To: chassis design
Subject: kick-off, tracked robot chassis

Hobby builders and school clubs want a small tracked chassis that they can turn into a mini-sumo or line-following robot in an evening. They add cells, wiring and a controller. We plan 20,000 a year.

**What it must do**
- Meet the mini-sumo rules: 100 x 100 mm footprint, and 500 g for the finished robot.
- Weigh 120 g at most without cells.
- Stay under 45 mm high with a controller 60 mm wide and 12 mm tall on top.
- Run free at 0.6 to 1.0 m/s on 6 V, and turn on the spot.
- At 500 g, slip on the floor before a motor stalls, without a track jumping.
- Clear a 4 mm cable.
- Run with nothing mounted on top.
- Offer at least 24 mounting points for #2-56 screws, with nuts that need no spanner.
- Survive a 750 mm fall from a school table, cells in.

**Power**
Four AA cells (14.5 mm across, 49.2 to 50.5 mm long, up to 30 g each), changed without tools; opening takes 10 N at most. Robots ram each other, so the cells must stay connected through 12 g bumps.

**Motors**
Use our stocked N20 gearmotors. The body is 12 x 10 mm and 24 mm long, plus 1.8 mm of solder tags. The D shaft is 3 mm, 2.5 mm over the flat and 10 mm long, in a 4 mm bush. The 0.8 mm face plate has two M1.6 threads 9 mm apart. At 6 V the 50:1, 75:1 and 100:1 versions run at 600, 400 and 300 rpm. They stall at 0.11, 0.16 and 0.21 N m, all at 1.6 A.

**Use and cost**
Indoors and dry, so no sealing. Factory cost should stay under 6 dollars, gearmotors apart. Processes and suppliers are open.

---

**Fitting everything into 100 mm**

The footprint decides the layout, so I start there. Four AA cells side by side in 15 mm lanes need a box about 65 mm wide. That leaves 17.5 mm a side: a 14.5 mm track, a gap of 2.55 mm to the box, and 0.45 mm to spare.

Stacking the cells two by two would free a lot of width. But with 5 mm under a 1.5 mm cover, 29 mm of cells and a 2.8 mm deck, the deck is at 38.3 mm, and a 12 mm controller brings the robot to 50 mm. The limit is 45. Flat cells put the deck at 24.5 mm.

Turning on the spot needs a motor for each track. One motor in front of the box and one behind would put the axles about 74 mm apart, and with the tracks' 39 mm height added the chassis is 113 mm long. So both motors lie tail to tail in one channel across the front, faces 76 mm apart. Each takes 25.8 mm with its tags, so 24 mm stays free between the tails. The battery latch can go there.

**Tracks and wheels**

A track of hinged links needs a pin at every joint, some 44 for the pair, which the cost aim won't carry. I choose a one-piece silicone track, compression moulded, with 22 lugs in each of two staggered rows. A 1.6 mm rib on the sprocket runs in the 2.1 mm groove between the rows and keeps the track on.

The pitch is 9.6 mm. Twelve teeth and an axle distance of five pitches, 48 mm, give 2 x 5 + 12 = 22 lugs. Each turn moves 12 x 9.6 = 115 mm of track, so the 75:1 motor at 400 rpm gives 0.77 m/s. The 50:1 would give 1.15 and the 100:1 0.58, both outside the range.

At stall the track pulls 0.16 N m / 18.4 mm = 8.7 N. Even if one track carried the whole 500 g at a friction of 1, it would slip at 4.9 N.

There is no tensioner. The track is moulded 3% short: its inner length is 200 mm, against 206 round the sprockets. In 60 Shore A silicone, at about 3.6 MPa, that is 26 mm² x 3.6 x 0.031 = 2.9 N in each run, so the return run stays tight up to 5.8 N of pull. With the track jammed and the motor stalled it goes slack by an estimated 3 to 9 mm, depending on where it jams, against some 10 mm to lift the lugs out. That wants a test.

The sprockets average about 4.9 cm³. Four in aluminium would add 4 x 4.9 x 1.3 = 25 g and take the chassis from 105 to 130 g, over the limit. Acetal is lighter and runs dry on steel. The parting line is at the rib, and the teeth draft away from it both ways. The drive sprocket's D bore is 0.08 mm tight, in a hub slit on one side so that it springs onto the shaft. The idler turns on a steel shoulder bolt, with 0.2 mm of play on the diameter and 0.4 mm along the axle. The bolt is cold formed and its thread rolled; at 40,000 a year turning would waste time and steel.

**One moulding for frame and battery box**

A bought cell holder would still need a frame round it and wires to it. For the cost aim, one ABS body does both jobs, in a two-plate mould without slides. Every side opening must therefore run out up or down: the shaft slots open upward, the bolt and screw slots downward. Walls have 0.5 degrees of draft and most shut-offs 3.

The 2.8 mm deck has twenty-three 2.4 mm holes with hexagonal recesses underneath, six with recesses on top, and two tabs in front with nut pockets. That makes 31 holes, each with a recess that stops its nut turning. The six with the nut on top need a screw from below, though, and there the cells, contacts and rear wall crowd its head. So I count only the other 25. The three rows between the cells have five holes each, 9 mm apart; four at 12 mm would leave 22, two short of the brief.

**Holding a motor in plastic**

The chassis must run with nothing on top, so a controller plate can't hold the motors down. Each gearbox is screwed to a 1.6 mm end wall of the channel, which sits inside the hollow of the drive sprocket. Stall torque puts 0.16 N m / 9 mm = 18 N on each screw.

An M1.6 screw at 0.05 N m clamps with 0.05 / (0.2 x 0.0016) = 156 N. Its 2.8 mm head over a 1.9 mm slot, open below, has only about 2.3 mm² of wall under it: 68 MPa, beyond ABS. So a 14 x 10 x 0.8 mm stamped steel plate goes under both heads. Some 59 mm² of the wall is squeezed between plate and gearbox, at 312 / 59 = 5.3 MPa. The screws have a nylon locking patch, since liquid thread lock cracks ABS. After the patch's drag 125 N remains, and at a friction of 0.3 one wall face alone holds 37 N per screw.

**Keeping four cells connected**

Stamped, nickel-plated steel contacts join the cells in series: two front links, one rear link and two terminals with solder tags above the deck. The links slide into grooves from below and wedge on a key. The terminals go down through the deck, and saw teeth on their edges bite into the seat.

Each cell has a conical spring at its minus end and an embossed button at its plus end. The longest cell leaves about 3.7 mm for the spring and the shortest 5.0 mm. The link springs have a rate near 0.99 N/mm and a free length of 9.5 mm, so they press with 4.4 to 5.7 N. The minus terminal must pass through the deck with its spring on, so that one is shorter and stiffer: 7.1 mm, 4.3 to 6.9 N. A 30 g cell then leaves its button at 4.3 / (0.030 x 9.81) = 14.6 g.

The cover hooks onto three ledges in the rear wall and swings shut. The latch's barbs sit only 8.3 mm above the bay's rim. A straight 1.5 mm leg of that length, bent by the 0.8 mm catch, strains 1.5 x 1.5 x 0.8 / 8.3² = 2.6%, too much for ABS at every battery change. I fold the leg into a U that rises between the motor tails, for an estimated 1.2%.

**Assembly**

Clinch the springs to their contacts and push the contacts into the body, then a sleeve onto each solder tag. Drop the idler nuts into their slots, then screw on the idlers with their bolts and washers, at only 0.15 N m, as the nut bears on ABS. Lay in the motors, add the plates and screws, and press on the drive sprockets. Hook in the cover and stretch the tracks on.

**Check against the brief**

One change named below, the cover's new front edge, isn't in the model yet, and it holds up the release.

- Footprint: met in length, not yet shown in width. It is 99.1 x 87.4 mm with the tracks on, and about 99.8 wide with all play taken outward. That is tight: the last 0.2 mm must cover the tolerances of body, sprockets and track. They have to be added up, and the track narrowed if they come to more.
- Robot of 500 g: met. The chassis and four 30 g cells weigh 225 g, which leaves 275 g.
- Mass without cells: met, 105 g.
- Height: met, 39.4 mm over the tracks. The controller's top is at about 37 mm, or 43 if it sits over the sleeves on the solder tags, and there is 68 mm between the sprockets for its 60.
- Speed: 0.77 m/s by calculation, without the tracks' drag. More than 0.22 x 0.16 = 0.035 N m of it a motor would bring the speed under 0.6, so the drag must be measured. Turning on the spot: met, one motor a side; scrubbing round takes about 4.9 x 48 / (4 x 84.6) = 0.7 N of each track's 8.7.
- Slip before stall: met, 4.9 against 8.7 N. Track jumping: to be tested.
- Clearance: met, 5 mm.
- Running with a bare deck: met. With 40% of the clamp lost to creep, one wall face still holds 22 N per screw against 18.
- Mounting points: met. Of the 31 holes, the 25 with nuts below can be counted on with the cells in: 15 between the cells, 8 in the outer rows and 2 in the tabs.
- Cells: met for size. Bumps: 14.6 g in the worst lane at nominal sizes, but not shown at the limits. 12 g needs 3.5 N, and a spring 0.4 mm short, or a bay as much too long, would leave no more. Both tolerances have to be set from that.
- Changing cells without tools: open until the cover's new front edge is worked out, and its opening force must then be tested against the 10 N. The present latch opens with a finger, at an estimated 6 N.
- Fall of 750 mm: missed by the latch on paper, the rest to be tested. In a flat landing stopped within 5 mm, half the cells' weight pulls on it with 0.59 N x 750 / 5 = 88 N, and it yields at 27. The cover's front edge must hang on the body itself, with the U only locking it; how it then opens without tools has to be worked out, and both moulds change.
- Indoor use: met; the bay is open and unsealed.
- Cost: not costed; parts, moulds and assembly have to be priced against the 6 dollars before release. The slide-free moulds, the built-in battery box and the missing tensioner serve it.

I accept some weak spots, but not the latch's. The latch's U begins to yield at an estimated 27 N, so in a hard fall the floor, 5 mm below, has to stop the cover. The catch varies from about 0.6 to 0.95 mm with the cover's play. The springs press harder than contacts need, because a softer one would lose the cell in a bump. ABS creeps, and may take 40% of the motor screws' clamp. The terminals' hold should be tried on the first mouldings. There is no switch; the builder adds it. Nor is there a fuse; the builder adds that too, in the plus lead, and the instructions must ask for it. It can't guard the tags, and a short across them could burn a child, so each wears a 6 mm sleeve of silicone tube that reaches 2 mm past its tip. The builder threads the sleeve on the lead and slides it back over the soldered joint; the instructions must ask for that too.

design.py (build123d, millimetres) builds the pieces and their assembly, and ends with product, the parts list, where each made piece names the folder of its shop programs. Its other words: bodies: what moves as one, the first standing still; joins: how the copies of a body hold; joints: a tree, each at 0 in the pose drawn; after: joints that move first; holds_by: the pair that keeps a setting, or hand, or load; lifted: off the floor for this move; flexible: thin and springy; couples: gears, screws, belts and cables; rolls: how it runs on the floor; order: each copy with the way it comes from, and how far; show: about six seconds of the product at work; set: formed after fitting; comes_out: pulls right out; along: threaded on before the wire is fixed; part_of: the larger machine; in_place: wound, tied or threaded where it sits; limbs: a latch, tab or flap that bends as part of its piece; carries: the load of its use; yearly: how many are made in a year; spec: the ratings, loads, sizes and flows of such a product; turn: leaves its place by turning; tolerances: datums, sizes and fits that matter, by piece. Part 1 of 2:

FILE: design.py
"""Tracked robot chassis: a four-AA battery bay, two gearmotors and two silicone tracks."""
from math import cos, degrees, pi, radians, sin, tan

from build123d import *


DRAFT, SHUT_OFF = 0.5, 3  # degrees: on walls, and where the halves of a mould meet in an opening
PLAY, BLEND = 0.1, 1.2

# Sprockets and tracks
AXLE_Y, AXLE_Z, TRACK_X = 24, 19.5, 42.3
SPROCKET_R, SPROCKET_TEETH, RIM_R, RIM_BORE_R, CROWN_END, CROWN_W = 17.5, 12, 13.3, 11.3, 8, 3.4
WEB, RIM_IN, RIM_OUT, LEAN = 1.6, 5.2, 5.7, 0.1
TOOTH_W, TOOTH_R, TOOTH_END, TOOTH_BEVEL = 3.6, 17.4, 5, 1.5
DRIVE_HUB_D, DRIVE_NOSE_D, DRIVE_HUB_IN, HUB_TIGHT, SLIT_W, SLIT_END = 8, 5, 2.4, 0.08, 1, 9.5
IDLER_HUB_D, IDLER_HUB_IN, IDLER_BORE, WELL_D, WELL_Z, LEAD_IN = 10.5, 5.1, 5, 7.5, 2.7, 0.3
TRACK_W, BAND, TREADS, TREAD_W, TREAD_L = 14.5, 1.8, 210, 0.6, 13
TRACK_RUN, TRACK_R = 45.5, 17.3  # as moulded, in 60 Shore A; the sprockets stretch the track by 3%, to about 3 N a run
LUGS, LUG_BASE, LUG_TIP, LUG_H, GROOVE_W = 22, 5.8, 2.6, 3.2, 2.1

# Idler axle: M3, with an ISO 4032 nut and an ISO 7089 washer
THREAD_D, THREAD_PITCH, THREAD_L, THREAD_RUN_OUT = 3, 0.5, 5.5, 0.8
NUT_AF, NUT_H, WASHER_D, WASHER_BORE, WASHER_T = 5.5, 2.4, 7, 3.2, 0.5
SHOULDER_D, SHOULDER_L, HEAD_D, HEAD_H, SOCKET_AF, SOCKET_DEPTH = 4.8, 8.2, 7, 3, 3.05, 1.8  # for a 3 mm ISO 2936 key

# Gearmotor: N20, with a 3 mm D shaft
MOTOR_W, MOTOR_H, GEARBOX_L, CAN_L, CAP_L = 12, 10, 9, 13.9, 1.1
PLATE_T, MIDDLE_PLATE, PILLAR_D, PILLAR_X, PILLAR_Y = 0.8, 4.8, 2.7, 3.8, 3.2
SHAFT_D, SHAFT_FLAT, SHAFT_L, BUSH_D, MOUNT_D, MOUNT_PITCH = 3, 2.5, 10, 4, 1.6, 9
SCREW_PITCH, SCREW_L, SCREW_HEAD_D, SCREW_HEAD_H = 0.35, 3.5, 2.8, 0.5  # JCIS 10-70 low pan head M1.6, into the gearbox's face
SCREW_TORQUE = 0.05  # N m: at most 156 N a screw, which the motor plate spreads to a mean 5.3 MPa on the ABS
CLAMP_W, CLAMP_T, CLAMP_R, CLAMP_BORE, CLAMP_HOLE = 14, 0.8, 1, 5.6, 1.7  # the motor plate
CAN_END, KEY_W, KEY_L, DENT_X, DENT_L, DENT_W = -GEARBOX_L - CAN_L, 1.5, 1.3, 2.2, 5, 0.9
LEAD_X, LEAD_T, LEAD_W, LEAD_L, BEARING_D = 3.7, 0.3, 1.5, 1.8, 5
FIRST_PIN, SECOND_PIN, PLATE_CUT = (-3.1, 2), (-0.1, 1.9), (-1.3, -1)
GEARS = [((0, 0), 2.4, 12, -8.2, -6.8), (FIRST_PIN, 5.4, 30, -7.8, -6.8), (FIRST_PIN, 1.9, 9, -6, -3.5),  # place, diameter, teeth, from, to
         (SECOND_PIN, 5.2, 28, -4.6, -3.8), (SECOND_PIN, 3, 14, -3.8, -2.5)]
OUTPUT_GEAR = ((0, 0), 6.2, 32, -2.2, -0.9)

# Battery bay: four AA cells, 14.5 x 50.5 at most
DECK_Z, BAY_X, BAY_FRONT, BAY_REAR, LANE = 24.5, 32.5, -18, 43.6, 15
CEILING, RIM_Z, CELL_Z, ROOM_X, ROOM_FRONT, ROOM_REAR = 21.7, 6.5, 13.9, 30.4, -16.3, 40.2
LANES = [LANE * (i - 1.5) for i in range(4)]
SLOT_W, SLOT_Y, SLOT_L, NUB_W, NUB_L = 5.4, 8.3, 37.5, 2.2, 1.1
MARK_X, MARK_Y, MARK_L, MARK_W, MARK_DEPTH, RING_AT, RING_D = 28.2, 36, 2.7, 0.9, 0.3, (0, 30), 4

# Mounting holes: #2-56 screws, and nuts 4.76 across flats
HOLE_D, POCKET_AF, TOP_POCKET_AF, POCKET_DEPTH = 2.4, 4.9, 5.2, 1.6
GRID = [(x, y) for xs, pitch in (((-27.5, 27.5), 12), ((-LANE, 0, LANE), 9)) for x in xs for y in range(-6, 31, pitch)]
TOP_POCKETS = [(x, -13.8) for x in LANES] + [(x, 39) for x in LANES[1:3]]
TAB_X, TAB_Y, TAB_R, TAB_H, TAB_ROOF = 25, -32.6, 4.3, 4.2, 2

# Motor channel and idler bosses
MOTOR_X, CHANNEL_W, WALL, FLOOR_Z = 38, 12.4, 1.4, AXLE_Z - MOTOR_H / 2
END_WALL, BUSH_SLOT_W, SCREW_SLOT_W, SEAT_H = 1.6, 4.3, 1.9, 3  # for the N20's bush and its two screws
CHANNEL_X = MOTOR_X + END_WALL
NOSE_Y = -AXLE_Y - CHANNEL_W / 2 - WALL
CRADLE_X, CRADLE_T, CRADLE_R, CRADLE_Z, POST_Y, POST_D, POST_HOLE, POST_Z = 5.7, 1.2, 6, 21, -25.6, 4.9, 2, 20
BOSS_X, BOSS_W, BOSS_Z, BOLT_SLOT_W = 36.4, 9.6, 14.9, 3.2
NUT_X, NUT_SLOT_L, NUT_SLOT_W, TIP_X, TIP_SLOT_W = 34.5, 3.1, 6.3, 29.9, 4.1

# Cover, hooks and latch
RECESSES, RECESS_W, RECESS_Y, NOTCH_W, NOTCH_Y, CATCH_Y = (-27, 0, 27), 6.1, 41.5, 9.8, -15.6, -21.7
LEDGE_Y, LEDGE_Z, WINDOW_Z, HOOK_W, HOOK_T, HOOK_END = 41.9, 7.8, 9.5, 4.6, 1.2, 43.3
COVER_X, COVER_FRONT, COVER_T, COVER_REAR, TOE_Z = 32.3, -18, 1.5, LEDGE_Y - 2 * PLAY, LEDGE_Z + 2 * PLAY
RIB_T, RIB_H, RIB_FRONT, SADDLE_YS, SADDLE_R = 1, 3, -12, (-3, 28), 7.6
LATCH_W, LATCH_T, LATCH_R, LATCH_Y, LATCH_Z, LATCH_FRONT = 9.8, 1.5, 2, -18.7, 21, -21.5
BARB_W, BARB_H, BARB_Y, BARB_Z = 2.2, 3.5, -22.6, FLOOR_Z + 3 * PLAY  # a catch of 0.8
THUMB_W, THUMB_T, THUMB_Z = 6.4, 1.1, 9.5

# Contacts; their outlines are measured from the cells' axis
STRIP, CONTACT_LOW, CORNER_R = 0.4, CELL_Z - WINDOW_Z, 0.6
TERMINAL_W, TERMINAL_TOP, TAG_W, TAG_TOP, TAG_HOLE = 11.4, 8.6, 3.6, 14.5, 1.6
SLEEVE_L, SLEEVE_T, SLEEVE_GAP = 6, 0.5, 0.6  # a tube of 2.5 mm bore, as a tag flattens it
OPENING_W, OPENING_L, OPENING_Y, SPRING_WAY_W, SPRING_WAY_Y, BUTTON_WAY_Y, BUTTON_WAY_R = 12.7, 2.3, 40.3, 7.2, 32.2, 35.6, 3.8
FRONT_LINK_W, REAR_LINK_W, FRONT_SLIT, REAR_SLIT, SCREW_RELIEF = 26.4, 27.4, (2, 2.5), (1.4, 5.5), (3.4, 2.5)
GUIDE, GUIDE_T, LIP, MOUTH, BUTTON_D, BUTTON_H = 1, 1.5, 1.8, 0.7, 3.6, 1.6
STOP_X, STOP_W, STOP_L, STOP_T = 20.5, 4, 1.6, 1.2  # under the terminals
CONTACT_TIGHT = 0.1  # a link's slit on its key, and a terminal's edges in its seat
POCKET_SEAT = ((CEILING, 12.4, 1.6), (19.5, TERMINAL_W + 0.15, 1.5), (12.5, TERMINAL_W, 1.07),
               (WINDOW_Z, TERMINAL_W - CONTACT_TIGHT, 1.02))  # height, width and gap
EDGE_TEETH, EDGE_RAMP, EDGE_TOOTH_R = ((0.9, 0.3), (4.1, 0.45)), 2.2, 0.1  # place and height on a terminal's edges; the later tooth bites deeper
CLINCH_W, CLINCH_L, CLINCH_AT, CLINCH_H, CLINCH_ANGLES = 1.2, 1.7, 3.25, 0.87, (45, 135, 225, 315)
SPUR_W, SPUR_L, SPUR_IN, LINK_SPUR_Y, TERMINAL_SPUR_Y = 1.1, 2.1, 1.05, 5, -2.7
SPUR_RISE = 25  # degrees: as stamped, a barb stands 0.2 higher than its slot is wide
WIRE, COIL_R = 0.5, 2.8
LINK_COIL, TERMINAL_COIL = (4.5, 2, 2.4), (3, 2.2, 1.8)  # turns, pitch and tip radius; each presses a 49.2 mm cell with over 4 N
BASE_R, BASE_START, BASE_ARC, STEP_ARC, TIP_ARC = 3.6, 12, 320, 52, 180


def level(z):
    return Plane.XY.offset(z)


def span(x0, x1, y0, y1, mode=Mode.ADD):
    """A rectangle between two pairs of edges."""
    with Locations(((x0 + x1) / 2, (y0 + y1) / 2)):
        Rectangle(abs(x1 - x0), abs(y1 - y0), mode=mode)


def outline(*points, mode=Mode.ADD):
    add(Face(Wire.make_polygon(points)), mode=mode)


def terminal_pocket(x):
    """The funnel that a terminal is pushed down, and the narrow seat that its teeth bite in."""
    with BuildPart() as pocket:
        for z, width, gap in ((DECK_Z, OPENING_W, OPENING_L), *POCKET_SEAT):
            back = OPENING_Y - (DECK_Z - z) * tan(radians(DRAFT))
            with BuildSketch(level(z)):
                span(x - width / 2, x + width / 2, back - gap, back)
        loft(ruled=True)
    return pocket.part


def nut_slot():
    """The V-bottomed slot that stops an idler's nut turning, with room for the bolt's tip."""
    flat = NUT_AF / 2 + PLAY
    corner = flat * tan(radians(30))
    with BuildPart() as slot:
        with BuildSketch(Plane.YZ.offset(NUT_X)):
            with Locations((AXLE_Y, AXLE_Z)):
                outline((NUT_SLOT_W / 2, DECK_Z - AXLE_Z), (-NUT_SLOT_W / 2, DECK_Z - AXLE_Z), (-flat, -corner), (0, -2 * corner), (flat, -corner))
        extrude(amount=-NUT_SLOT_L)
        with BuildSketch(level(DECK_Z)):
            span(TIP_X, NUT_X - 1, AXLE_Y - TIP_SLOT_W / 2, AXLE_Y + TIP_SLOT_W / 2)
        extrude(amount=AXLE_Z - TIP_SLOT_W / 2 - DECK_Z, taper=SHUT_OFF)
    return slot.part


def hook_windows():
    # Three windows at the foot of the rear wall
    with BuildPart() as windows:
        with BuildSketch(level(RIM_Z)):
            for x in RECESSES:
                span(x - HOOK_W / 2 - 4 * PLAY, x + HOOK_W / 2 + 4 * PLAY, ROOM_REAR - 1, LEDGE_Y)
        extrude(amount=WINDOW_Z - RIM_Z, taper=SHUT_OFF)
    return windows.part


def notch(x, y, width, z, length):
    """A slot across a wall, from x outward; it is round at axle height and flares to its mouth at height z."""
    r, flare = width / 2, abs(AXLE_Z - z) * tan(radians(SHUT_OFF))
    with BuildPart() as slot:
        with BuildSketch(Plane.YZ.offset(x)):
            with Locations((y, AXLE_Z)):
                Circle(r)
            with BuildLine():
                Polyline((y - r - flare, z), (y + r + flare, z), (y + r, AXLE_Z), (y - r, AXLE_Z), close=True)
            make_face()
        extrude(amount=length)
    return slot.part


def arch(x, y, width, z):
    """A screw's slot, open below, in the wall whose inner face is at x; its inner end leans, as a shut-off."""
    end = Plane((x - PLAY, y, AXLE_Z + width / 2), z_dir=Vector(1, 0, 0).rotate(Axis.Y, SHUT_OFF))
    return notch(x - 1, y, width, z, 4).split(end)


def arches():
    # The idler bolts and the motors' screws bear up against these
    right = [arch(NUT_X, AXLE_Y, BOLT_SLOT_W, BOSS_Z),
             *[arch(MOTOR_X, side * MOUNT_PITCH / 2 - AXLE_Y, SCREW_SLOT_W, FLOOR_Z - WALL) for side in (-1, 1)]]
    return right + [slot.mirror(Plane.YZ) for slot in right]


def bush_slots():
    # A motor's shaft and bush drop down each of these
    right = notch(MOTOR_X - 1, -AXLE_Y, BUSH_SLOT_W, DECK_Z, END_WALL + 2)
    return [right, right.mirror(Plane.YZ)]


def make_body():
    deck = level(DECK_Z)
    with BuildPart() as body:
        # Bay, channel, idler bosses and front tabs, all drafted from the deck
        with BuildSketch(deck) as bay:
            span(-BAY_X, BAY_X, BAY_FRONT, BAY_REAR)
            fillet(bay.vertices().group_by(Axis.Y)[-1], 1)
        extrude(amount=RIM_Z - DECK_Z, taper=DRAFT)
        with BuildSketch(deck):
            span(-CHANNEL_X, CHANNEL_X, NOSE_Y, NOSE_Y + CHANNEL_W + 2 * WALL)
        extrude(amount=FLOOR_Z - WALL - DECK_Z, taper=DRAFT)
        with BuildSketch(deck) as bosses:
            span(-BAY_X, BAY_X, AXLE_Y - BOSS_W, AXLE_Y + BOSS_W)
            span(-BOSS_X, BOSS_X, AXLE_Y - BOSS_W / 2, AXLE_Y + BOSS_W / 2)
            fillet([v for v in bosses.vertices() if abs(v.Y - AXLE_Y) < BOSS_W - 1], BLEND)
        extrude(amount=BOSS_Z - DECK_Z, taper=DRAFT)
        with BuildSketch(deck) as tabs:
            span(-BAY_X, BAY_X, NOSE_Y, -AXLE_Y)
            with Locations((-TAB_X, TAB_Y), (TAB_X, TAB_Y)):
                Circle(TAB_R)
            fillet([v for v in tabs.vertices() if abs(v.Y - NOSE_Y) < 0.01 and abs(v.X) < BAY_X - 1], BLEND)
        extrude(amount=-TAB_H, taper=DRAFT)

        # The cells' room opens downward, the channel upward; the latch rises between them
        with BuildSketch(level(CEILING)) as room:
            span(-ROOM_X, ROOM_X, ROOM_FRONT, ROOM_REAR)
            fillet(room.vertices(), 0.5)
        extrude(amount=RIM_Z - CEILING, taper=-DRAFT, mode=Mode.SUBTRACT)
        with BuildSketch(deck):
            with Locations((0, -AXLE_Y)):
                Rectangle(2 * (MOTOR_X + MOTOR_H * tan(radians(DRAFT))), CHANNEL_W)
        extrude(amount=FLOOR_Z - DECK_Z, taper=DRAFT, mode=Mode.SUBTRACT)
        with BuildSketch(deck):
            span(-NOTCH_W / 2, NOTCH_W / 2, CATCH_Y, NOTCH_Y)
        extrude(amount=RIM_Z - DECK_Z, taper=-DRAFT, mode=Mode.SUBTRACT)

        # With no top plate on, each gearbox is held by two screws through the channel's end wall, a cradle behind it
        add(bush_slots(), mode=Mode.SUBTRACT)
        with BuildPart():
            with BuildSketch(level(FLOOR_Z)):
                with Locations((0, -AXLE_Y)), GridLocations(2 * (MOTOR_X - GEARBOX_L - 3 * PLAY) - CRADLE_T, 0, 2, 1):
                    Rectangle(CRADLE_T, CHANNEL_W + 2 * PLAY)
            extrude(amount=SEAT_H, taper=DRAFT)
            with Locations((0, -AXLE_Y, AXLE_Z)):
                Cylinder(MOTOR_W / 2 + PLAY, 2 * MOTOR_X, rotation=(0, 90, 0), mode=Mode.SUBTRACT)

        # Middle cradles, and the pierced post with its stay
        with BuildPart():
            with BuildSketch(level(FLOOR_Z)):
                with Locations((-CRADLE_X, -AXLE_Y), (CRADLE_X, -AXLE_Y)):
                    Rectangle(CRADLE_T, CHANNEL_W + 2 * PLAY)
            extrude(amount=POST_Z - FLOOR_Z, taper=DRAFT)
            with Locations((0, -AXLE_Y, CRADLE_Z)):
                Cylinder(CRADLE_R, BAY_X, rotation=(0, 90, 0), mode=Mode.SUBTRACT)
        with BuildSketch(level(FLOOR_Z)):
            with Locations((0, POST_Y)):
                Circle(POST_D / 2)
            span(-CRADLE_T / 2, CRADLE_T / 2, NOSE_Y + WALL / 2, POST_Y)
        extrude(amount=POST_Z - FLOOR_Z, taper=DRAFT)
        with Locations((0, POST_Y, POST_Z)):
            Hole(POST_HOLE / 2, POST_Z - RIM_Z)

        # Front tabs: a nut slides in from the channel, under a slotted roof
        for x in (-TAB_X, TAB_X):
            half = POCKET_AF / 2
            with BuildSketch(level(DECK_Z - TAB_H)):
                with Locations((x, TAB_Y)):
                    RegularPolygon(half, 6, major_radius=False, rotation=30)
            extrude(amount=TAB_H - TAB_ROOF, mode=Mode.SUBTRACT)
            with BuildSketch(level(DECK_Z - TAB_H)):
                span(x - half, x + half, NOSE_Y - PLAY, NOSE_Y + 2 * WALL)
                with Locations((x, TAB_Y + 1)):
                    SlotCenterToCenter(2, HOLE_D, rotation=90)
            extrude(amount=TAB_H, taper=-DRAFT, mode=Mode.SUBTRACT)
            with BuildSketch(deck):
                outline((x - half, NOSE_Y), (x, TAB_Y - 0.8), (x + half, NOSE_Y))
            extrude(amount=-TAB_ROOF / 2, mode=Mode.SUBTRACT)

        # Slots for the idlers' nuts, and for the bolts and screws
        add([nut_slot(), nut_slot().mirror(Plane.YZ), *arches()], mode=Mode.SUBTRACT)

        # Guides, keys and stops for the contacts
        front, rear = ROOM_FRONT + GUIDE, ROOM_REAR - GUIDE
        outer, inner = LANE + FRONT_LINK_W / 2, LANES[3] - TERMINAL_W / 2
        with BuildSketch(level(CEILING)):
            span(0, LANE - FRONT_LINK_W / 2 + LIP, front, front + GUIDE_T)
            span(outer - LIP, ROOM_X + 1, front, front + GUIDE_T)
            span(REAR_LINK_W / 2 - LIP, inner + LIP, rear - GUIDE_T, rear)
            span(REAR_LINK_W / 2 + 2 * PLAY, inner + LIP, rear, ROOM_REAR + 0.5)
            span(inner + TERMINAL_W - LIP, ROOM_X + 1, rear - GUIDE_T, ROOM_REAR + 0.5)
            span(inner, inner + TERMINAL_W, ROOM_REAR - STRIP, ROOM_REAR + 0.5)
            mirror(about=Plane.YZ)
        extrude(amount=WINDOW_Z - CEILING, taper=DRAFT)
        for y, way, half in ((front, 1, outer), (rear, -1, REAR_LINK_W / 2)):  # lead-ins for the links
            with BuildSketch(Plane.YZ):
                outline((y, WINDOW_Z), (y + way * MOUTH, WINDOW_Z), (y, WINDOW_Z + 3 * MOUTH))
            extrude(amount=half + 2 * PLAY, both=True, mode=Mode.SUBTRACT)
        for x, y, (width, depth) in ((-LANE, ROOM_FRONT, FRONT_SLIT), (LANE, ROOM_FRONT, FRONT_SLIT), (0, ROOM_REAR, REAR_SLIT)):
            with BuildSketch(level(CEILING)):
                with Locations((x, y)):
                    Rectangle(width + CONTACT_TIGHT, 2)
            extrude(amount=4 * PLAY - depth, taper=DRAFT)
        with BuildSketch(level(WINDOW_Z)):
            with Locations((-STOP_X, ROOM_REAR), (STOP_X, ROOM_REAR)):
                Rectangle(STOP_W, STOP_L)
        extrude(amount=-STOP_T)

        # Terminal openings, shaped to pass the spring and the button
        add([terminal_pocket(LANES[0]), terminal_pocket(LANES[3])], mode=Mode.SUBTRACT)
        with BuildSketch(deck):
            with Locations((LANES[0], SPRING_WAY_Y + SPRING_WAY_W)):
                SlotCenterToCenter(SPRING_WAY_W, SPRING_WAY_W, rotation=90)
            with Locations((LANES[3], BUTTON_WAY_Y + BUTTON_WAY_R)):
                Circle(BUTTON_WAY_R)
            span(-BAY_X, BAY_X, OPENING_Y - 1, 2 * BAY_REAR, Mode.SUBTRACT)
        extrude(amount=CEILING - DECK_Z, mode=Mode.SUBTRACT)

        # Rear recesses, ending in the ledges and windows for the cover's hooks
        with BuildSketch(deck):
            for x in RECESSES:
                span(x - RECESS_W / 2, x + RECESS_W / 2, RECESS_Y, BAY_REAR + 1)
        extrude(amount=LEDGE_Z - DECK_Z, taper=DRAFT, mode=Mode.SUBTRACT)
        add(hook_windows(), mode=Mode.SUBTRACT)

        # Deck: cell-shaped slots, mounting holes, nut pockets and polarity signs
        with BuildSketch(mode=Mode.PRIVATE) as cell:
            span(-SLOT_W / 2, SLOT_W / 2, -SLOT_L / 2, SLOT_L / 2 - NUB_L)
            fillet(cell.vertices().group_by(Axis.Y)[-1], 1.5)
            fillet(cell.vertices().group_by(Axis.Y)[0], 1)
            RectangleRounded(NUB_W, SLOT_L, 0.6)
        with BuildSketch(deck):
            with Locations(*[Location((x, SLOT_Y), 180 * (i + 1)) for i, x in enumerate(LANES)]):
                add(cell.sketch)
            with Locations(*GRID, *TOP_POCKETS):
                Circle(HOLE_D / 2)
        extrude(amount=CEILING - DECK_Z, mode=Mode.SUBTRACT)
        with BuildSketch(level(CEILING)):
            with Locations(*GRID):
                RegularPolygon(POCKET_AF / 2, 6, major_radius=False, rotation=30)
        extrude(amount=POCKET_DEPTH, mode=Mode.SUBTRACT)
        with BuildSketch(deck):
            with Locations(*TOP_POCKETS):
                RegularPolygon(TOP_POCKET_AF / 2, 6, major_radius=False)
        extrude(amount=-POCKET_DEPTH, taper=SHUT_OFF, mode=Mode.SUBTRACT)
        with BuildSketch(deck):
            with Locations((-MARK_X, MARK_Y), (MARK_X, MARK_Y)):
                Rectangle(MARK_L, MARK_W)
            with Locations((MARK_X, MARK_Y)):
                Rectangle(MARK_W, MARK_L)
            with Locations(RING_AT):
                Circle(RING_D / 2)
        extrude(amount=-MARK_DEPTH, taper=40, mode=Mode.SUBTRACT)
    return body.part

def latch_taper():
    """The wedge whose flanks are the sides of the latch."""
    with BuildPart() as wedge:
        with BuildSketch(Plane.XZ):
            with Locations((0, RIM_Z - COVER_T)):
                Trapezoid(LATCH_W, DECK_Z, 90 - SHUT_OFF, align=(Align.CENTER, Align.MIN))
        extrude(amount=BAY_REAR)
    return wedge.part


def latch_profile(inset=0):
    """The latch's side view, filled; with an inset, the gap between its legs."""
    r, foot = LATCH_R - inset, COVER_FRONT + LATCH_T - inset
    with BuildSketch() as profile:
        with BuildLine():
            Polyline((LATCH_Y + r, LATCH_Z), (foot, RIM_Z - COVER_T), (LATCH_FRONT + inset, RIM_Z - COVER_T),
                     (LATCH_FRONT + inset, BARB_Z), (LATCH_Y - r, LATCH_Z))
            CenterArc((LATCH_Y, LATCH_Z), r, 0, 180)
        make_face()
    return profile.sketch

def make_cover():
    top = level(RIM_Z)
    with BuildPart() as cover:
        # Ribs between the cells, and two rows of saddles under them
        with BuildSketch(top):
            for y in SADDLE_YS:
                span(-ROOM_X + PLAY, ROOM_X - PLAY, y - RIB_T / 2, y + RIB_T / 2)
            for x in (-LANE, 0, LANE):
                span(x - RIB_T / 2, x + RIB_T / 2, RIB_FRONT, SADDLE_YS[1])
        extrude(amount=RIB_H, taper=DRAFT)
        with Locations(*[(x, 0, CELL_Z) for x in LANES]):
            Cylinder(SADDLE_R, 2 * BAY_REAR, rotation=(90, 0, 0), mode=Mode.SUBTRACT)

        # Plate, with two lips that stand behind the bay's front wall and under the front links
        with BuildSketch(top) as plate:
            span(-COVER_X, COVER_X, COVER_FRONT, COVER_REAR)
            fillet(plate.vertices(), 1)
        extrude(amount=-COVER_T, taper=DRAFT)
        with BuildSketch(top):
            span(NOTCH_W, ROOM_X - 2, ROOM_FRONT, ROOM_FRONT + RIB_T)
            mirror(about=Plane.YZ)
        extrude(amount=WINDOW_Z - RIM_Z - 3 * PLAY, taper=DRAFT)

        # Hooks, which lie on the ledges in the rear wall
        for x in RECESSES:
            with BuildSketch(Plane.YZ.offset(x)):
                outline((COVER_REAR - 3, RIM_Z), (COVER_REAR, RIM_Z), (COVER_REAR, TOE_Z), (HOOK_END, TOE_Z),
                        (HOOK_END, TOE_Z + HOOK_T), (COVER_REAR - HOOK_T, TOE_Z + HOOK_T))
            extrude(amount=HOOK_W / 2, both=True)

        # U latch with two barbs, and the thumb tab under them
        with BuildPart():
            with BuildSketch(Plane.YZ):
                add(latch_profile())
                add(latch_profile(LATCH_T), mode=Mode.SUBTRACT)
                span(BARB_Y, LATCH_Y - 1, 0, BARB_Z, Mode.SUBTRACT)
            extrude(amount=LATCH_W, both=True)
            for side in (-1, 1):
                with BuildSketch(Plane.YZ.offset(side * (LATCH_W / 2 - BARB_W - 0.5))):
                    outline((BARB_Y, BARB_Z), (LATCH_FRONT + 0.5, BARB_Z), (LATCH_FRONT + 0.7, BARB_Z + BARB_H), (BARB_Y, BARB_Z + 0.3))
                extrude(amount=side * LATCH_W / 2)
            add(latch_taper(), mode=Mode.INTERSECT)
        with BuildSketch(level(BARB_Z)):
            span(-THUMB_W / 2, THUMB_W / 2, LATCH_FRONT, LATCH_FRONT + THUMB_T)
        extrude(amount=THUMB_Z - BARB_Z, taper=DRAFT)
        fillet(cover.edges().sort_by_distance((0, COVER_FRONT + LATCH_T, RIM_Z))[0], 0.8)
    return cover.part


def sprocket_blank(hub_d, nose_d, hub_in):
    """Guide rib, rim, two staggered rows of teeth, crown and hub; +z points away from the body."""
    with BuildPart() as wheel:
        for way, start in ((-1, 0), (1, 180 / SPROCKET_TEETH)):
            with BuildSketch():
                with PolarLocations((TOOTH_R + RIM_BORE_R) / 2, SPROCKET_TEETH, start):
                    RectangleRounded(TOOTH_R - RIM_BORE_R, TOOTH_W, TOOTH_W / 3)
            extrude(amount=way * TOOTH_END, taper=DRAFT)
        with BuildSketch(Plane.XZ) as envelope:
            span(RIM_R - 1, SPROCKET_R, -TOOTH_END, TOOTH_END)
            chamfer(envelope.vertices().group_by(Axis.X)[-1], TOOTH_BEVEL)
        revolve(axis=Axis.Z, mode=Mode.INTERSECT)
        with BuildSketch(Plane.XZ) as section:
            span(0, SPROCKET_R, -WEB / 2, WEB / 2)
            outline((RIM_BORE_R - LEAN, 0), (RIM_BORE_R, -CROWN_END), (RIM_R, -CROWN_END), (RIM_R + LEAN, 0), (RIM_R, RIM_OUT), (RIM_BORE_R, RIM_OUT))
            outline((0, -hub_in), (nose_d / 2, -hub_in), (nose_d / 2 + LEAN, 0), (0, 0))
            outline((0, 0), (hub_d / 2 + LEAN, 0), (hub_d / 2, RIM_OUT), (0, RIM_OUT))
            fillet([v for v in section.vertices() if abs(v.Y) < WEB and 1 < v.X < RIM_BORE_R], WEB / 2)
        revolve(axis=Axis.Z)
        with BuildSketch(level(-RIM_IN)):
            Circle(SPROCKET_R)
            Circle(RIM_BORE_R - 1, mode=Mode.SUBTRACT)
            with PolarLocations(RIM_R - 1, SPROCKET_TEETH):
                Rectangle(3, CROWN_W, mode=Mode.SUBTRACT)
        extrude(amount=RIM_IN - CROWN_END, mode=Mode.SUBTRACT)
    return wheel.part


def d_section(tight=0):
    """The section of an N20 shaft, flat to +y."""
    Circle((SHAFT_D - tight) / 2)
    span(-SHAFT_D, SHAFT_D, SHAFT_FLAT - (SHAFT_D + tight) / 2, SHAFT_D, Mode.SUBTRACT)


def make_drive_sprocket():
    with BuildPart() as sprocket:
        add(sprocket_blank(DRIVE_HUB_D, DRIVE_NOSE_D, DRIVE_HUB_IN))  # the hub's nose turns between the motor's screws
        # D bore, slit so that the hub springs on the shaft
        with BuildSketch():
            d_section(HUB_TIGHT)
            with Locations((0, -SLIT_END / 2)):
                SlotOverall(SLIT_END, SLIT_W, rotation=90)
        extrude(amount=RIM_OUT, both=True, mode=Mode.SUBTRACT)
        with Locations((0, 0, -DRIVE_HUB_IN)):
            Cone(SHAFT_D / 2 + LEAD_IN, 0, SHAFT_D / 2 + LEAD_IN, align=(Align.CENTER, Align.CENTER, Align.MIN), mode=Mode.SUBTRACT)
    return sprocket.part


def make_idler_sprocket():
    with BuildPart() as sprocket:
        add(sprocket_blank(IDLER_HUB_D, IDLER_HUB_D, IDLER_HUB_IN))
        # Running bore, and a well for the bolt's head
        with Locations((0, 0, RIM_OUT)):
            Hole(WELL_D / 2, RIM_OUT - WELL_Z)
        with Locations((0, 0, WELL_Z)):
            CounterSinkHole(IDLER_BORE / 2, IDLER_BORE / 2 + LEAD_IN, counter_sink_angle=90)
    return sprocket.part


def along_track(count, phase=0):
    """Evenly spaced places along the band's middle, from above the axle at -x on; +y points outward."""
    r = TRACK_R + BAND / 2
    half_loop = TRACK_RUN + pi * r
    lead = half_loop * AXLE_Y / (2 * AXLE_Y + pi * r) - TRACK_RUN / 2  # what the stretch draws from the end into the straight
    for i in range(count):
        half, s = divmod((i + phase) * 2 * half_loop / count - lead, half_loop)
        yield Rot(0, 0, 180 * half) * Pos(min(s, TRACK_RUN) - TRACK_RUN / 2, 0) * Rot(0, 0, -degrees(max(s - TRACK_RUN, 0) / r))


def make_track():
    with BuildPart() as track:
        with BuildSketch():
            SlotCenterToCenter(TRACK_RUN, 2 * (TRACK_R + BAND))
            SlotCenterToCenter(TRACK_RUN, 2 * TRACK_R, mode=Mode.SUBTRACT)
        extrude(amount=TRACK_W / 2, both=True)
        fillet(track.edges().group_by(Axis.Z)[0] + track.edges().group_by(Axis.Z)[-1], 0.6)
        with BuildSketch(level(-TREAD_L / 2)):
            with Locations(*[place * Pos(0, AXLE_Z - BAND / 2) for place in along_track(TREADS)]):
                RectangleRounded(TREAD_W, BAND, 0.2)
        extrude(amount=TREAD_L)
        with BuildSketch(mode=Mode.PRIVATE) as lug:
            outline((-LUG_TIP / 2, TRACK_R - LUG_H), (LUG_TIP / 2, TRACK_R - LUG_H), (LUG_BASE / 2, TRACK_R), (-LUG_BASE / 2, TRACK_R))
            fillet(lug.vertices().group_by(Axis.Y)[0], 1)
            span(-LUG_BASE / 2, LUG_BASE / 2, TRACK_R, TRACK_R + 0.5)
        for way, phase in ((-1, 0.5), (1, 0)):
            with BuildSketch(level(way * GROOVE_W / 2)):
                with Locations(*along_track(LUGS, phase)):
                    add(lug.sketch)
            extrude(amount=way * (TREAD_L - GROOVE_W) / 2)
    return track.part


def bolt_profile(shank):
    """Half the bolt's section as (r, z); the shoulder ends on z = 0."""
    r, top = shank / 2, SHOULDER_L + HEAD_H
    return [(0, -THREAD_L), (r - 0.2, -THREAD_L), (r, 0.3 - THREAD_L), (r, 0), (SHOULDER_D / 2, 0), (SHOULDER_D / 2, SHOULDER_L),
            (HEAD_D / 2 - 0.2, SHOULDER_L), (HEAD_D / 2, SHOULDER_L + 0.2), (HEAD_D / 2, top - 0.4), (HEAD_D / 2 - 0.4, top), (0, top)]


def make_shoulder_bolt():
    with BuildPart() as bolt:
        with BuildSketch(Plane.XZ):
            outline(*bolt_profile(THREAD_D))
        revolve(axis=Axis.Z)
        with BuildSketch(level(SHOULDER_L + HEAD_H)):
            RegularPolygon(SOCKET_AF / 2, 6, major_radius=False)
        extrude(amount=-SOCKET_DEPTH, mode=Mode.SUBTRACT)
    return bolt.part


def make_nut():
    with BuildPart() as nut:
        Cylinder(0.6 * NUT_AF, NUT_H, align=(Align.CENTER, Align.CENTER, Align.MIN))
        chamfer(nut.edges().filter_by(GeomType.CIRCLE), 0.55)
        with BuildSketch():
            RegularPolygon(NUT_AF / 2, 6, major_radius=False, rotation=30)
            Circle(THREAD_D / 2, mode=Mode.SUBTRACT)
        extrude(amount=NUT_H, mode=Mode.INTERSECT)
    return nut.part


def make_washer():
    with BuildPart() as washer:
        with BuildSketch():
            Circle(WASHER_D / 2)
            Circle(WASHER_BORE / 2, mode=Mode.SUBTRACT)
        extrude(amount=WASHER_T)
    return washer.part


def make_motor_screw():
    with BuildPart() as screw:
        Cylinder(SCREW_HEAD_D / 2, SCREW_HEAD_H, align=(Align.CENTER, Align.CENTER, Align.MIN))
        fillet(screw.edges().group_by(Axis.Z)[-1], 0.3)
        Cylinder(MOUNT_D / 2, SCREW_L, align=(Align.CENTER, Align.CENTER, Align.MAX))
        with Locations((0, 0, SCREW_HEAD_H)), PolarLocations(0, 2, angular_range=180):
            Box(1.6, 0.4, 0.8, mode=Mode.SUBTRACT)  # cross recess
    return screw.part


def make_motor_plate():
    # Lies under both screw heads and clamps the end wall to the gearbox's whole face; the sprocket's nose turns in its bore
    with BuildPart() as plate:
        with BuildSketch():
            RectangleRounded(CLAMP_W, MOTOR_H, CLAMP_R)
            Circle(CLAMP_BORE / 2, mode=Mode.SUBTRACT)
            with GridLocations(MOUNT_PITCH, 0, 2, 1):
                Circle(CLAMP_HOLE / 2, mode=Mode.SUBTRACT)
        extrude(amount=CLAMP_T)
    return plate.part


def link_outline(width, slit, relief=None):
    """Corners as (x, y, radius); the slit grips a key, so that the link fits one seat only, and the reliefs clear screws in the deck."""
    top = CEILING - CELL_Z
    right = [(width / 2, -CONTACT_LOW, CORNER_R), (width / 2, top, 2 * CORNER_R)]
    if relief:
        right += [(LANE / 2 + side * relief[0] / 2, top - down * relief[1], CORNER_R) for side, down in ((1, 0), (1, 1), (-1, 1), (-1, 0))]
    right += [(slit[0] / 2, top, CORNER_R), (slit[0] / 2, top - slit[1], CORNER_R)]
    return right + [(-x, y, r) for x, y, r in reversed(right)]


def terminal_outline():
    """Saw teeth in the plane of the strip go down the seat on their ramps, and their square backs lock the terminal in."""
    edge = TERMINAL_W / 2
    right = [(edge, -CONTACT_LOW, CORNER_R)]
    for y, height in EDGE_TEETH:
        right += [(edge, y - EDGE_RAMP, CORNER_R), (edge + height, y, EDGE_TOOTH_R), (edge, y, EDGE_TOOTH_R)]
    right += [(edge, TERMINAL_TOP, CORNER_R), (TAG_W / 2, TERMINAL_TOP, CORNER_R), (TAG_W / 2, TAG_TOP, 1.6)]
    return right + [(-x, y, r) for x, y, r in reversed(right)]


def spurs(width, y, way):
    """Two barbs as (x, y, angle), sloped for a plate that is pushed up (1) or down (-1)."""
    return [(side * (width / 2 - SPUR_IN), y, 90 + 90 * way) for side in (-1, 1)]


def clinches(x):
    """The four tabs that cage a spring's base coil, as (x, y, angle); a tube that passes over the live coils folds them."""
    return [(x + CLINCH_AT * cos(radians(a)), CLINCH_AT * sin(radians(a)), a + 90) for a in CLINCH_ANGLES]


TAG_HOLES = [(0, TAG_TOP - TAG_W / 2)]
FRONT_LINK = dict(corners=link_outline(FRONT_LINK_W, FRONT_SLIT), barbs=spurs(FRONT_LINK_W, LINK_SPUR_Y, 1), buttons=[LANE / 2], tabs=clinches(-LANE / 2))
REAR_LINK = dict(corners=link_outline(REAR_LINK_W, REAR_SLIT, SCREW_RELIEF), barbs=spurs(REAR_LINK_W, LINK_SPUR_Y, 1), buttons=[-LANE / 2], tabs=clinches(LANE / 2))
MINUS_TERMINAL = dict(corners=terminal_outline(), barbs=spurs(TERMINAL_W, TERMINAL_SPUR_Y, -1), tabs=clinches(0), holes=TAG_HOLES)
PLUS_TERMINAL = dict(corners=terminal_outline(), barbs=spurs(TERMINAL_W, TERMINAL_SPUR_Y, -1), buttons=[0], holes=TAG_HOLES)


def lance(width, length, *legs):
    """A tab raised from a slot of that size, rooted at -y; its legs are (length, slope)."""
    path = [Vector(-length / 2 - STRIP, STRIP / 2), Vector(-length / 2, STRIP / 2)]
    for leg, slope in legs:
        path.append(path[-1] + Vector(leg, 0).rotate(Axis.Z, slope))
    with BuildPart() as tab:
        with BuildSketch(Plane.YZ):
            with BuildLine():
                FilletPolyline(*path, radius=STRIP)
            trace(line_width=STRIP)
        extrude(amount=width / 2, both=True)
    return tab.part


def contact(corners, barbs, buttons=(), tabs=(), holes=(), clinched=True):
    """A stamped contact, its back on z = 0; its tabs stand upright until the spring is in."""
    barb = lance(SPUR_W, SPUR_L, (SPUR_L, SPUR_RISE))
    clinch = lance(CLINCH_W, CLINCH_L, *([(CLINCH_H, 90), (CLINCH_L - CLINCH_H, 0)] if clinched else [(CLINCH_L, 90)]))
    with BuildPart() as plate:
        with BuildSketch() as blank:
            outline(*[corner[:2] for corner in corners])
            for x, y, r in corners:
                fillet(blank.vertices().sort_by_distance((x, y, 0))[0], r)
            for at in holes:
                with Locations(at):
                    Circle(TAG_HOLE / 2, mode=Mode.SUBTRACT)
        extrude(amount=STRIP)
        for x in buttons:
            for z, mode in ((STRIP, Mode.ADD), (0, Mode.SUBTRACT)):
                with Locations((x, 0, z + BUTTON_H / 2)):
                    Cone(BUTTON_D / 2 + BUTTON_H, BUTTON_D / 2, BUTTON_H, mode=mode)
        for places, tab, width, length in ((barbs, barb, SPUR_W, SPUR_L), (tabs, clinch, CLINCH_W, CLINCH_L)):
            for x, y, angle in places:
                with Locations(Location((x, y), angle)):
                    Box(width, length, 2 * STRIP, mode=Mode.SUBTRACT)
                    add(tab)
    return plate.part


def make_front_link():
    return contact(**FRONT_LINK)


def make_rear_link():
    return contact(**REAR_LINK)


def make_minus_terminal():
    return contact(**MINUS_TERMINAL)


def make_plus_terminal():
    return contact(**PLUS_TERMINAL)


def make_tag_sleeve():
    """Insulates a solder tag; the builder slides it back over the soldered lead."""
    with BuildPart() as sleeve:
        with BuildSketch():
            RectangleRounded(TAG_W + 2 * SLEEVE_T, SLEEVE_GAP + 2 * SLEEVE_T, SLEEVE_T)
            Rectangle(TAG_W - CONTACT_TIGHT, SLEEVE_GAP, mode=Mode.SUBTRACT)
        extrude(amount=SLEEVE_L)
    return sleeve.part


def coil_point(angle, turns, pitch, tip_r):
    """The wire's middle, so many degrees from its start: a wide flat base, a step inward, a cone and a flat tip."""
    step = min(max((angle - BASE_ARC) / STEP_ARC, 0), 1)
    share = min(max((angle - BASE_ARC - STEP_ARC) / (360 * turns), 0), 1)
    point = Vector(BASE_R + step * (COIL_R - BASE_R) + share * (tip_r - COIL_R), 0, WIRE / 2 + share * turns * pitch)
    return point.rotate(Axis.Z, BASE_START + angle)


def conical_spring(turns, pitch, tip_r):
    end = int(BASE_ARC + STEP_ARC + 360 * turns + TIP_ARC)
    with BuildPart() as spring:
        with BuildLine() as path:
            Spline([coil_point(angle, turns, pitch, tip_r) for angle in range(0, end + 1, 12)])
        with BuildSketch(Plane(path.line @ 0, z_dir=path.line % 0)):
            Circle(WIRE / 2)
        sweep()
    return spring.part


def make_link_spring():
    return conical_spring(*LINK_COIL)


def make_terminal_spring():
    return conical_spring(*TERMINAL_COIL)


# The gearmotor is bought as one unit; its front face lies on z = 0 and its shaft points to +z
def can_section():
    Circle(MOTOR_W / 2)
    Rectangle(MOTOR_W, MOTOR_H, mode=Mode.INTERSECT)


def gear(at, diameter, teeth, z0, z1):
    with BuildPart() as wheel:
        with BuildSketch(level(z0)):
            with Locations(at):
                Circle(diameter / 2 - 0.3)
                with PolarLocations(diameter / 2 - 0.25, teeth):
                    Rectangle(0.5, 0.25)
        extrude(amount=z1 - z0)
    return wheel.part


def make_gearbox_frame():
    with BuildPart() as frame:
        for z in (0, -MIDDLE_PLATE, PLATE_T - GEARBOX_L):
            with BuildSketch(level(z)):
                RectangleRounded(MOTOR_W, MOTOR_H, 0.6)
                if z == -MIDDLE_PLATE:
                    span(-MOTOR_W, *PLATE_CUT, MOTOR_H, Mode.SUBTRACT)
            extrude(amount=-PLATE_T)
        with BuildSketch():
            with Locations((PILLAR_X, PILLAR_Y), (-PILLAR_X, -PILLAR_Y)):
                Circle(PILLAR_D / 2)
        extrude(amount=-GEARBOX_L)
        Cylinder(BUSH_D / 2, 2 * PLATE_T)
        Cylinder(SHAFT_D / 2 + 0.03, 2 * PLATE_T, mode=Mode.SUBTRACT)
        with GridLocations(MOUNT_PITCH, 0, 2, 1):
            Hole(MOUNT_D / 2, PLATE_T)  # two M1.6 mounting holes
    return frame.part


def make_gear_train():
    with BuildPart() as train:
        add([gear(*sizes) for sizes in GEARS])
        with Locations((*FIRST_PIN, -GEARBOX_L / 2)):
            Cylinder(0.5, GEARBOX_L - 2 * PLATE_T)
    return train.part


def make_motor_shaft():
    with BuildPart() as shaft:
        add(gear(*OUTPUT_GEAR))
        Cylinder(SHAFT_D / 2, 2)
        with BuildSketch():
            d_section()
        extrude(amount=SHAFT_L)
    return shaft.part


def make_motor_can():
    with BuildPart() as can:
        with BuildSketch(level(-GEARBOX_L)):
            can_section()
        extrude(amount=-CAN_L)
        fillet(can.edges().group_by(Axis.Z)[-1], 0.7)
        for side in (-1, 1):
            with BuildSketch(Plane.XZ.offset(side * MOTOR_H / 2)):
                with Locations((-DENT_X, CAN_END + CAN_L / 2), (DENT_X, CAN_END + CAN_L / 2)):
                    SlotOverall(DENT_L, DENT_W, rotation=90)
            extrude(amount=-side * 0.3, taper=45, mode=Mode.SUBTRACT)
        with Locations((0, 0, -GEARBOX_L - 1.3)), PolarLocations(MOTOR_W / 2 + 0.3, 4, 45):
            Sphere(0.6, mode=Mode.SUBTRACT)  # magnet stops
        with Locations((0, 0, CAN_END)), PolarLocations(MOTOR_W / 2, 2):
            Box(0.8, 3, 2 * KEY_L, mode=Mode.SUBTRACT)  # crimps
        with Locations((0, MOTOR_H / 2, CAN_END)):
            Box(KEY_W, 2, 2 * KEY_L, mode=Mode.SUBTRACT)
        with BuildSketch(level(CAN_END)):
            with GridLocations(2 * LEAD_X, 0, 2, 1):
                Rectangle(LEAD_T, LEAD_W)  # solder terminals
        extrude(amount=-CAP_L - LEAD_L)
    return can.part


def make_motor_cap():
    with BuildPart() as cap:
        with BuildSketch(level(CAN_END)):
            can_section()
            with GridLocations(2 * LEAD_X, 0, 2, 1):
                Rectangle(LEAD_T, LEAD_W, mode=Mode.SUBTRACT)
        extrude(amount=-CAP_L)
        with Locations((0, 0, CAN_END - CAP_L)):
            Cylinder(BEARING_D / 2, 2)
        with Locations((0, MOTOR_H / 2 - 0.5, CAN_END + KEY_L / 2)):
            Box(KEY_W, 1, KEY_L)
    return cap.part


def both_sides(x, y):
    """Left and right places on an axle, +z outward and +y up."""
    return [Pos(side * x, y, AXLE_Z) * Rot(0, 0, 90 * side) * Rot(90, 0, 0) for side in (-1, 1)]


ON_FRONT_WALL = [Pos(x, ROOM_FRONT, CEILING) * Rot(0, 0, 180) * Rot(90 + DRAFT, 0, 0) * Pos(0, CELL_Z - CEILING) for x in (-LANE, LANE)]
ON_REAR_WALL = Pos(0, ROOM_REAR, CEILING) * Rot(90 + DRAFT, 0, 0) * Pos(0, CELL_Z - CEILING)
IN_POCKETS = [Pos(x, OPENING_Y, DECK_Z) * Rot(90 - DRAFT, 0, 0) * Pos(0, CELL_Z - DECK_Z) for x in (LANES[0], LANES[3])]

ON_TAGS = [place * Pos(0, DECK_Z - CELL_Z + PLAY, STRIP / 2) * Rot(-90, 0, 0) for place in IN_POCKETS]
SPRING_SEATS = [*[place * Pos(-LANE / 2, 0, STRIP) for place in ON_FRONT_WALL], ON_REAR_WALL * Pos(LANE / 2, 0, STRIP)]
MOTORS = both_sides(MOTOR_X, -AXLE_Y)
SCREW_XS = (-MOUNT_PITCH / 2, MOUNT_PITCH / 2)
ON_END_WALLS = [place * Pos(0, 0, END_WALL - (DECK_Z - AXLE_Z) * tan(radians(DRAFT))) for place in MOTORS]
SCREW_SEATS = [place * Pos(x, 0, CLAMP_T) for place in ON_END_WALLS for x in SCREW_XS]
CANS = [MOTORS[0], MOTORS[1] * Rot(0, 0, 180)]

if __name__ == "__main__":
    track, drive, idler, bolt = make_track(), make_drive_sprocket(), make_idler_sprocket(), make_shoulder_bolt()
    nut, washer, screw, link, spring = make_nut(), make_washer(), make_motor_screw(), make_front_link(), make_link_spring()
    frame, train, shaft, can, cap = make_gearbox_frame(), make_gear_train(), make_motor_shaft(), make_motor_can(), make_motor_cap()
    motor_plate, sleeve = make_motor_plate(), make_tag_sleeve()
    assembly = Compound(children=[
        Location() * make_body(),  # Body-1
        Location() * make_cover(),  # Battery cover-1
        *[place * track for place in both_sides(TRACK_X, 0)],  # Track
        *[place * drive for place in both_sides(TRACK_X, -AXLE_Y)],  # Drive sprocket
        *[place * idler for place in both_sides(TRACK_X, AXLE_Y)],  # Idler sprocket
        *[place * bolt for place in both_sides(BOSS_X + WASHER_T, AXLE_Y)],  # Shoulder bolt
        *[place * washer for place in both_sides(BOSS_X, AXLE_Y)],  # Washer
        *[place * nut for place in both_sides(NUT_X - NUT_H, AXLE_Y)],  # Nut
        *[place * link for place in ON_FRONT_WALL],  # Front link
        ON_REAR_WALL * make_rear_link(),  # Rear link-1
        IN_POCKETS[0] * make_minus_terminal(),  # Minus terminal-1
        IN_POCKETS[1] * make_plus_terminal(),  # Plus terminal-1
        *[place * sleeve for place in ON_TAGS],  # Tag sleeve
        *[place * spring for place in SPRING_SEATS],  # Link spring
        IN_POCKETS[0] * Pos(0, 0, STRIP) * make_terminal_spring(),  # Terminal spring-1
        *[place * frame for place in MOTORS],  # Gearbox frame
        *[place * train for place in MOTORS],  # Gear train
        *[place * shaft for place in MOTORS],  # Motor shaft
        *[place * can for place in CANS],  # Motor can
        *[place * cap for place in CANS],  # Motor cap
        *[place * Rot(DRAFT, 0, 0) * motor_plate for place in ON_END_WALLS],  # Motor plate
        *[place * screw for place in SCREW_SEATS],  # Motor screw
    ])

GEARMOTOR = "micro metal gear motor N20, high power, 75:1, 6 V, 400 rpm, 1.6 A stalled"
# Locked by a patch, as liquid thread lock cracks ABS
MOTOR_SCREW = f"low pan head screw M1.6 x {SCREW_L}, JCIS 10-70 no. 0 type 2, with nylon locking patch, tightened to {SCREW_TORQUE} N m"
MOTOR_PARTS = ("Gearbox frame", "Gear train", "Motor can", "Motor cap", "Motor shaft")
SIDES = (("left", 1, -1), ("right", 2, 1))
SPRUNG = (("Front link-1", "Link spring-1", 1, -1), ("Front link-2", "Link spring-2", 1, -1),  # plate, spring, the way it faces, the way it comes from
          ("Rear link-1", "Link spring-3", -1, -1), ("Minus terminal-1", "Terminal spring-1", -1, 1))
LATCH_SWING, COVER_SWING = 9, 30
HOOK_AXIS = {"at": [0, LEDGE_Y, RIM_Z], "axis": [1, 0, 0]}
COVER_WAY = [0, -cos(radians(COVER_SWING)), -sin(radians(COVER_SWING))]
CONTACT = {"material": "steel DC01", "finish": "nickel"}

product = {
    "name": "Tracked robot chassis",
    "yearly": 20000,
    "part_of": "hobby robot",  # its builder adds the cells, the motors' leads, and a controller with the switch and any fuse
    "pieces": {
        "Body": {"folder": "body", "material": "ABS", "finish": "#242426 plastic"},
        "Battery cover": {"folder": "battery_cover", "material": "ABS", "finish": "#1c1c1e plastic"},
        "Track": {"folder": "track", "material": "silicone", "finish": "black rubber"},
        "Drive sprocket": {"folder": "drive_sprocket", "material": "acetal (POM)", "finish": "white plastic"},
        "Idler sprocket": {"folder": "idler_sprocket", "material": "acetal (POM)", "finish": "white plastic"},
        "Shoulder bolt": {"folder": "shoulder_bolt", "material": "cold-heading steel C10C", "finish": "zinc steel",
                          "threads": [{"male": True, "d": THREAD_D, "pitch": THREAD_PITCH, "from": [0, 0, -THREAD_L], "to": [0, 0, -THREAD_RUN_OUT]}]},
        "Washer": {"bought": "ISO7089 M3"},
        "Nut": {"bought": "ISO4032 M3"},
        "Front link": {"folder": "front_link", "set": True, **CONTACT},
        "Rear link": {"folder": "rear_link", "set": True, **CONTACT},
        "Minus terminal": {"folder": "minus_terminal", "set": True, **CONTACT},
        "Plus terminal": {"folder": "plus_terminal", **CONTACT},
        "Tag sleeve": {"bought": f"silicone tube, 2.5 mm bore, {SLEEVE_T} mm wall, cut to {SLEEVE_L} mm", "material": "silicone", "finish": "black rubber", "grams": 0.03},
        "Link spring": {"folder": "link_spring", "material": "spring steel", "finish": "nickel", "flexible": True},
        "Terminal spring": {"folder": "terminal_spring", "material": "spring steel", "finish": "nickel", "flexible": True},
        "Gearbox frame": {"bought": GEARMOTOR, "material": "brass", "finish": "brass", "grams": 2,
                          "threads": [{"male": False, "d": MOUNT_D, "pitch": SCREW_PITCH, "from": [x, 0, 0], "to": [x, 0, -PLATE_T]} for x in SCREW_XS]},
        "Gear train": {"bought": GEARMOTOR, "material": "steel", "finish": "steel", "grams": 0.4},
        "Motor shaft": {"bought": GEARMOTOR, "material": "steel", "finish": "steel", "grams": 0.8},
        "Motor can": {"bought": GEARMOTOR, "material": "steel", "finish": "zinc steel", "grams": 5.7},
        "Motor cap": {"bought": GEARMOTOR, "material": "PA6", "finish": "black plastic", "grams": 0.3},
        "Motor plate": {"folder": "motor_plate", "material": "steel DC01", "finish": "zinc steel"},
        "Motor screw": {"bought": MOTOR_SCREW, "material": "steel", "finish": "zinc steel", "grams": 0.07,
                        "threads": [{"male": True, "d": MOUNT_D, "pitch": SCREW_PITCH, "from": [0, 0, 0], "to": [0, 0, -SCREW_L]}]},
    },
    "bodies": {
        "frame": ["Body-1"],
        "cover": ["Battery cover-1"],
        **{f"{side} drive": [f"Drive sprocket-{n}", f"Motor shaft-{n}"] for side, n, _ in SIDES},
        **{f"{side} idler": [f"Idler sprocket-{n}"] for side, n, _ in SIDES},
    },
    "joins": [
        *[[f"Drive sprocket-{n}", f"Motor shaft-{n}", "press"] for n in (1, 2)],
        # A link wedges on its key, and a terminal's four teeth bite into its seat; the soft barbs keep each plate back against its wall
        *[[plate, "Body-1", "press"] for plate, *_ in SPRUNG],
        ["Plus terminal-1", "Body-1", "press"],
        ["Tag sleeve-1", "Minus terminal-1", "press"],
        ["Tag sleeve-2", "Plus terminal-1", "press"],
        *[[plate, coil, "stake"] for plate, coil, *_ in SPRUNG],  # four tabs are folded over the base coil
    ],
    "joints": [
        *[{"name": f"{side} {wheel}", "type": "hinge", "on": "frame", "moves": f"{side} {wheel}", "at": [way * TRACK_X, y, AXLE_Z], "axis": [1, 0, 0]}
          for side, _, way in SIDES for wheel, y in (("drive", -AXLE_Y), ("idler", AXLE_Y))],
        # The cover has no pivot: its hooks rock on their ledges, and it is then drawn away
        {"name": "cover", "type": "turn-slide", "on": "frame", "moves": "cover", "at": HOOK_AXIS["at"], "about": HOOK_AXIS["axis"], "axis": COVER_WAY,
         "range": {"turn": [0, COVER_SWING], "slide": [0, 10]}, "after": {"latch": LATCH_SWING, "cover.turn": COVER_SWING},
         "lifted": True, "comes_out": True, "holds_by": ["Battery cover-1", "Body-1"]},
    ],
    # The latch bends along both legs of its U, not at one root
    "limbs": [{"name": "latch", "of": "Battery cover-1", "box": [[-LATCH_W / 2, BARB_Y - 1, RIM_Z - 1], [LATCH_W / 2, LATCH_Y, DECK_Z]],
               "at": [0, LATCH_Y, LATCH_Z + LATCH_R - LATCH_T / 2], "axis": [1, 0, 0], "range": [0, LATCH_SWING]}],
    "couples": [{"follows": f"{side} idler", "drive": f"{side} drive", "between": [f"Idler sprocket-{n}", f"Drive sprocket-{n}"], "belt": f"Track-{n}"}
                for side, n, _ in SIDES],
    # The sprockets roll on the tracks, not on the floor, and each side has its own motor, so that it steers
    "rolls": {"along": [0, -1, 0], "wheels": [[f"{side} drive", f"Drive sprocket-{n}"] for side, n, _ in SIDES], "driven_by": "left drive"},
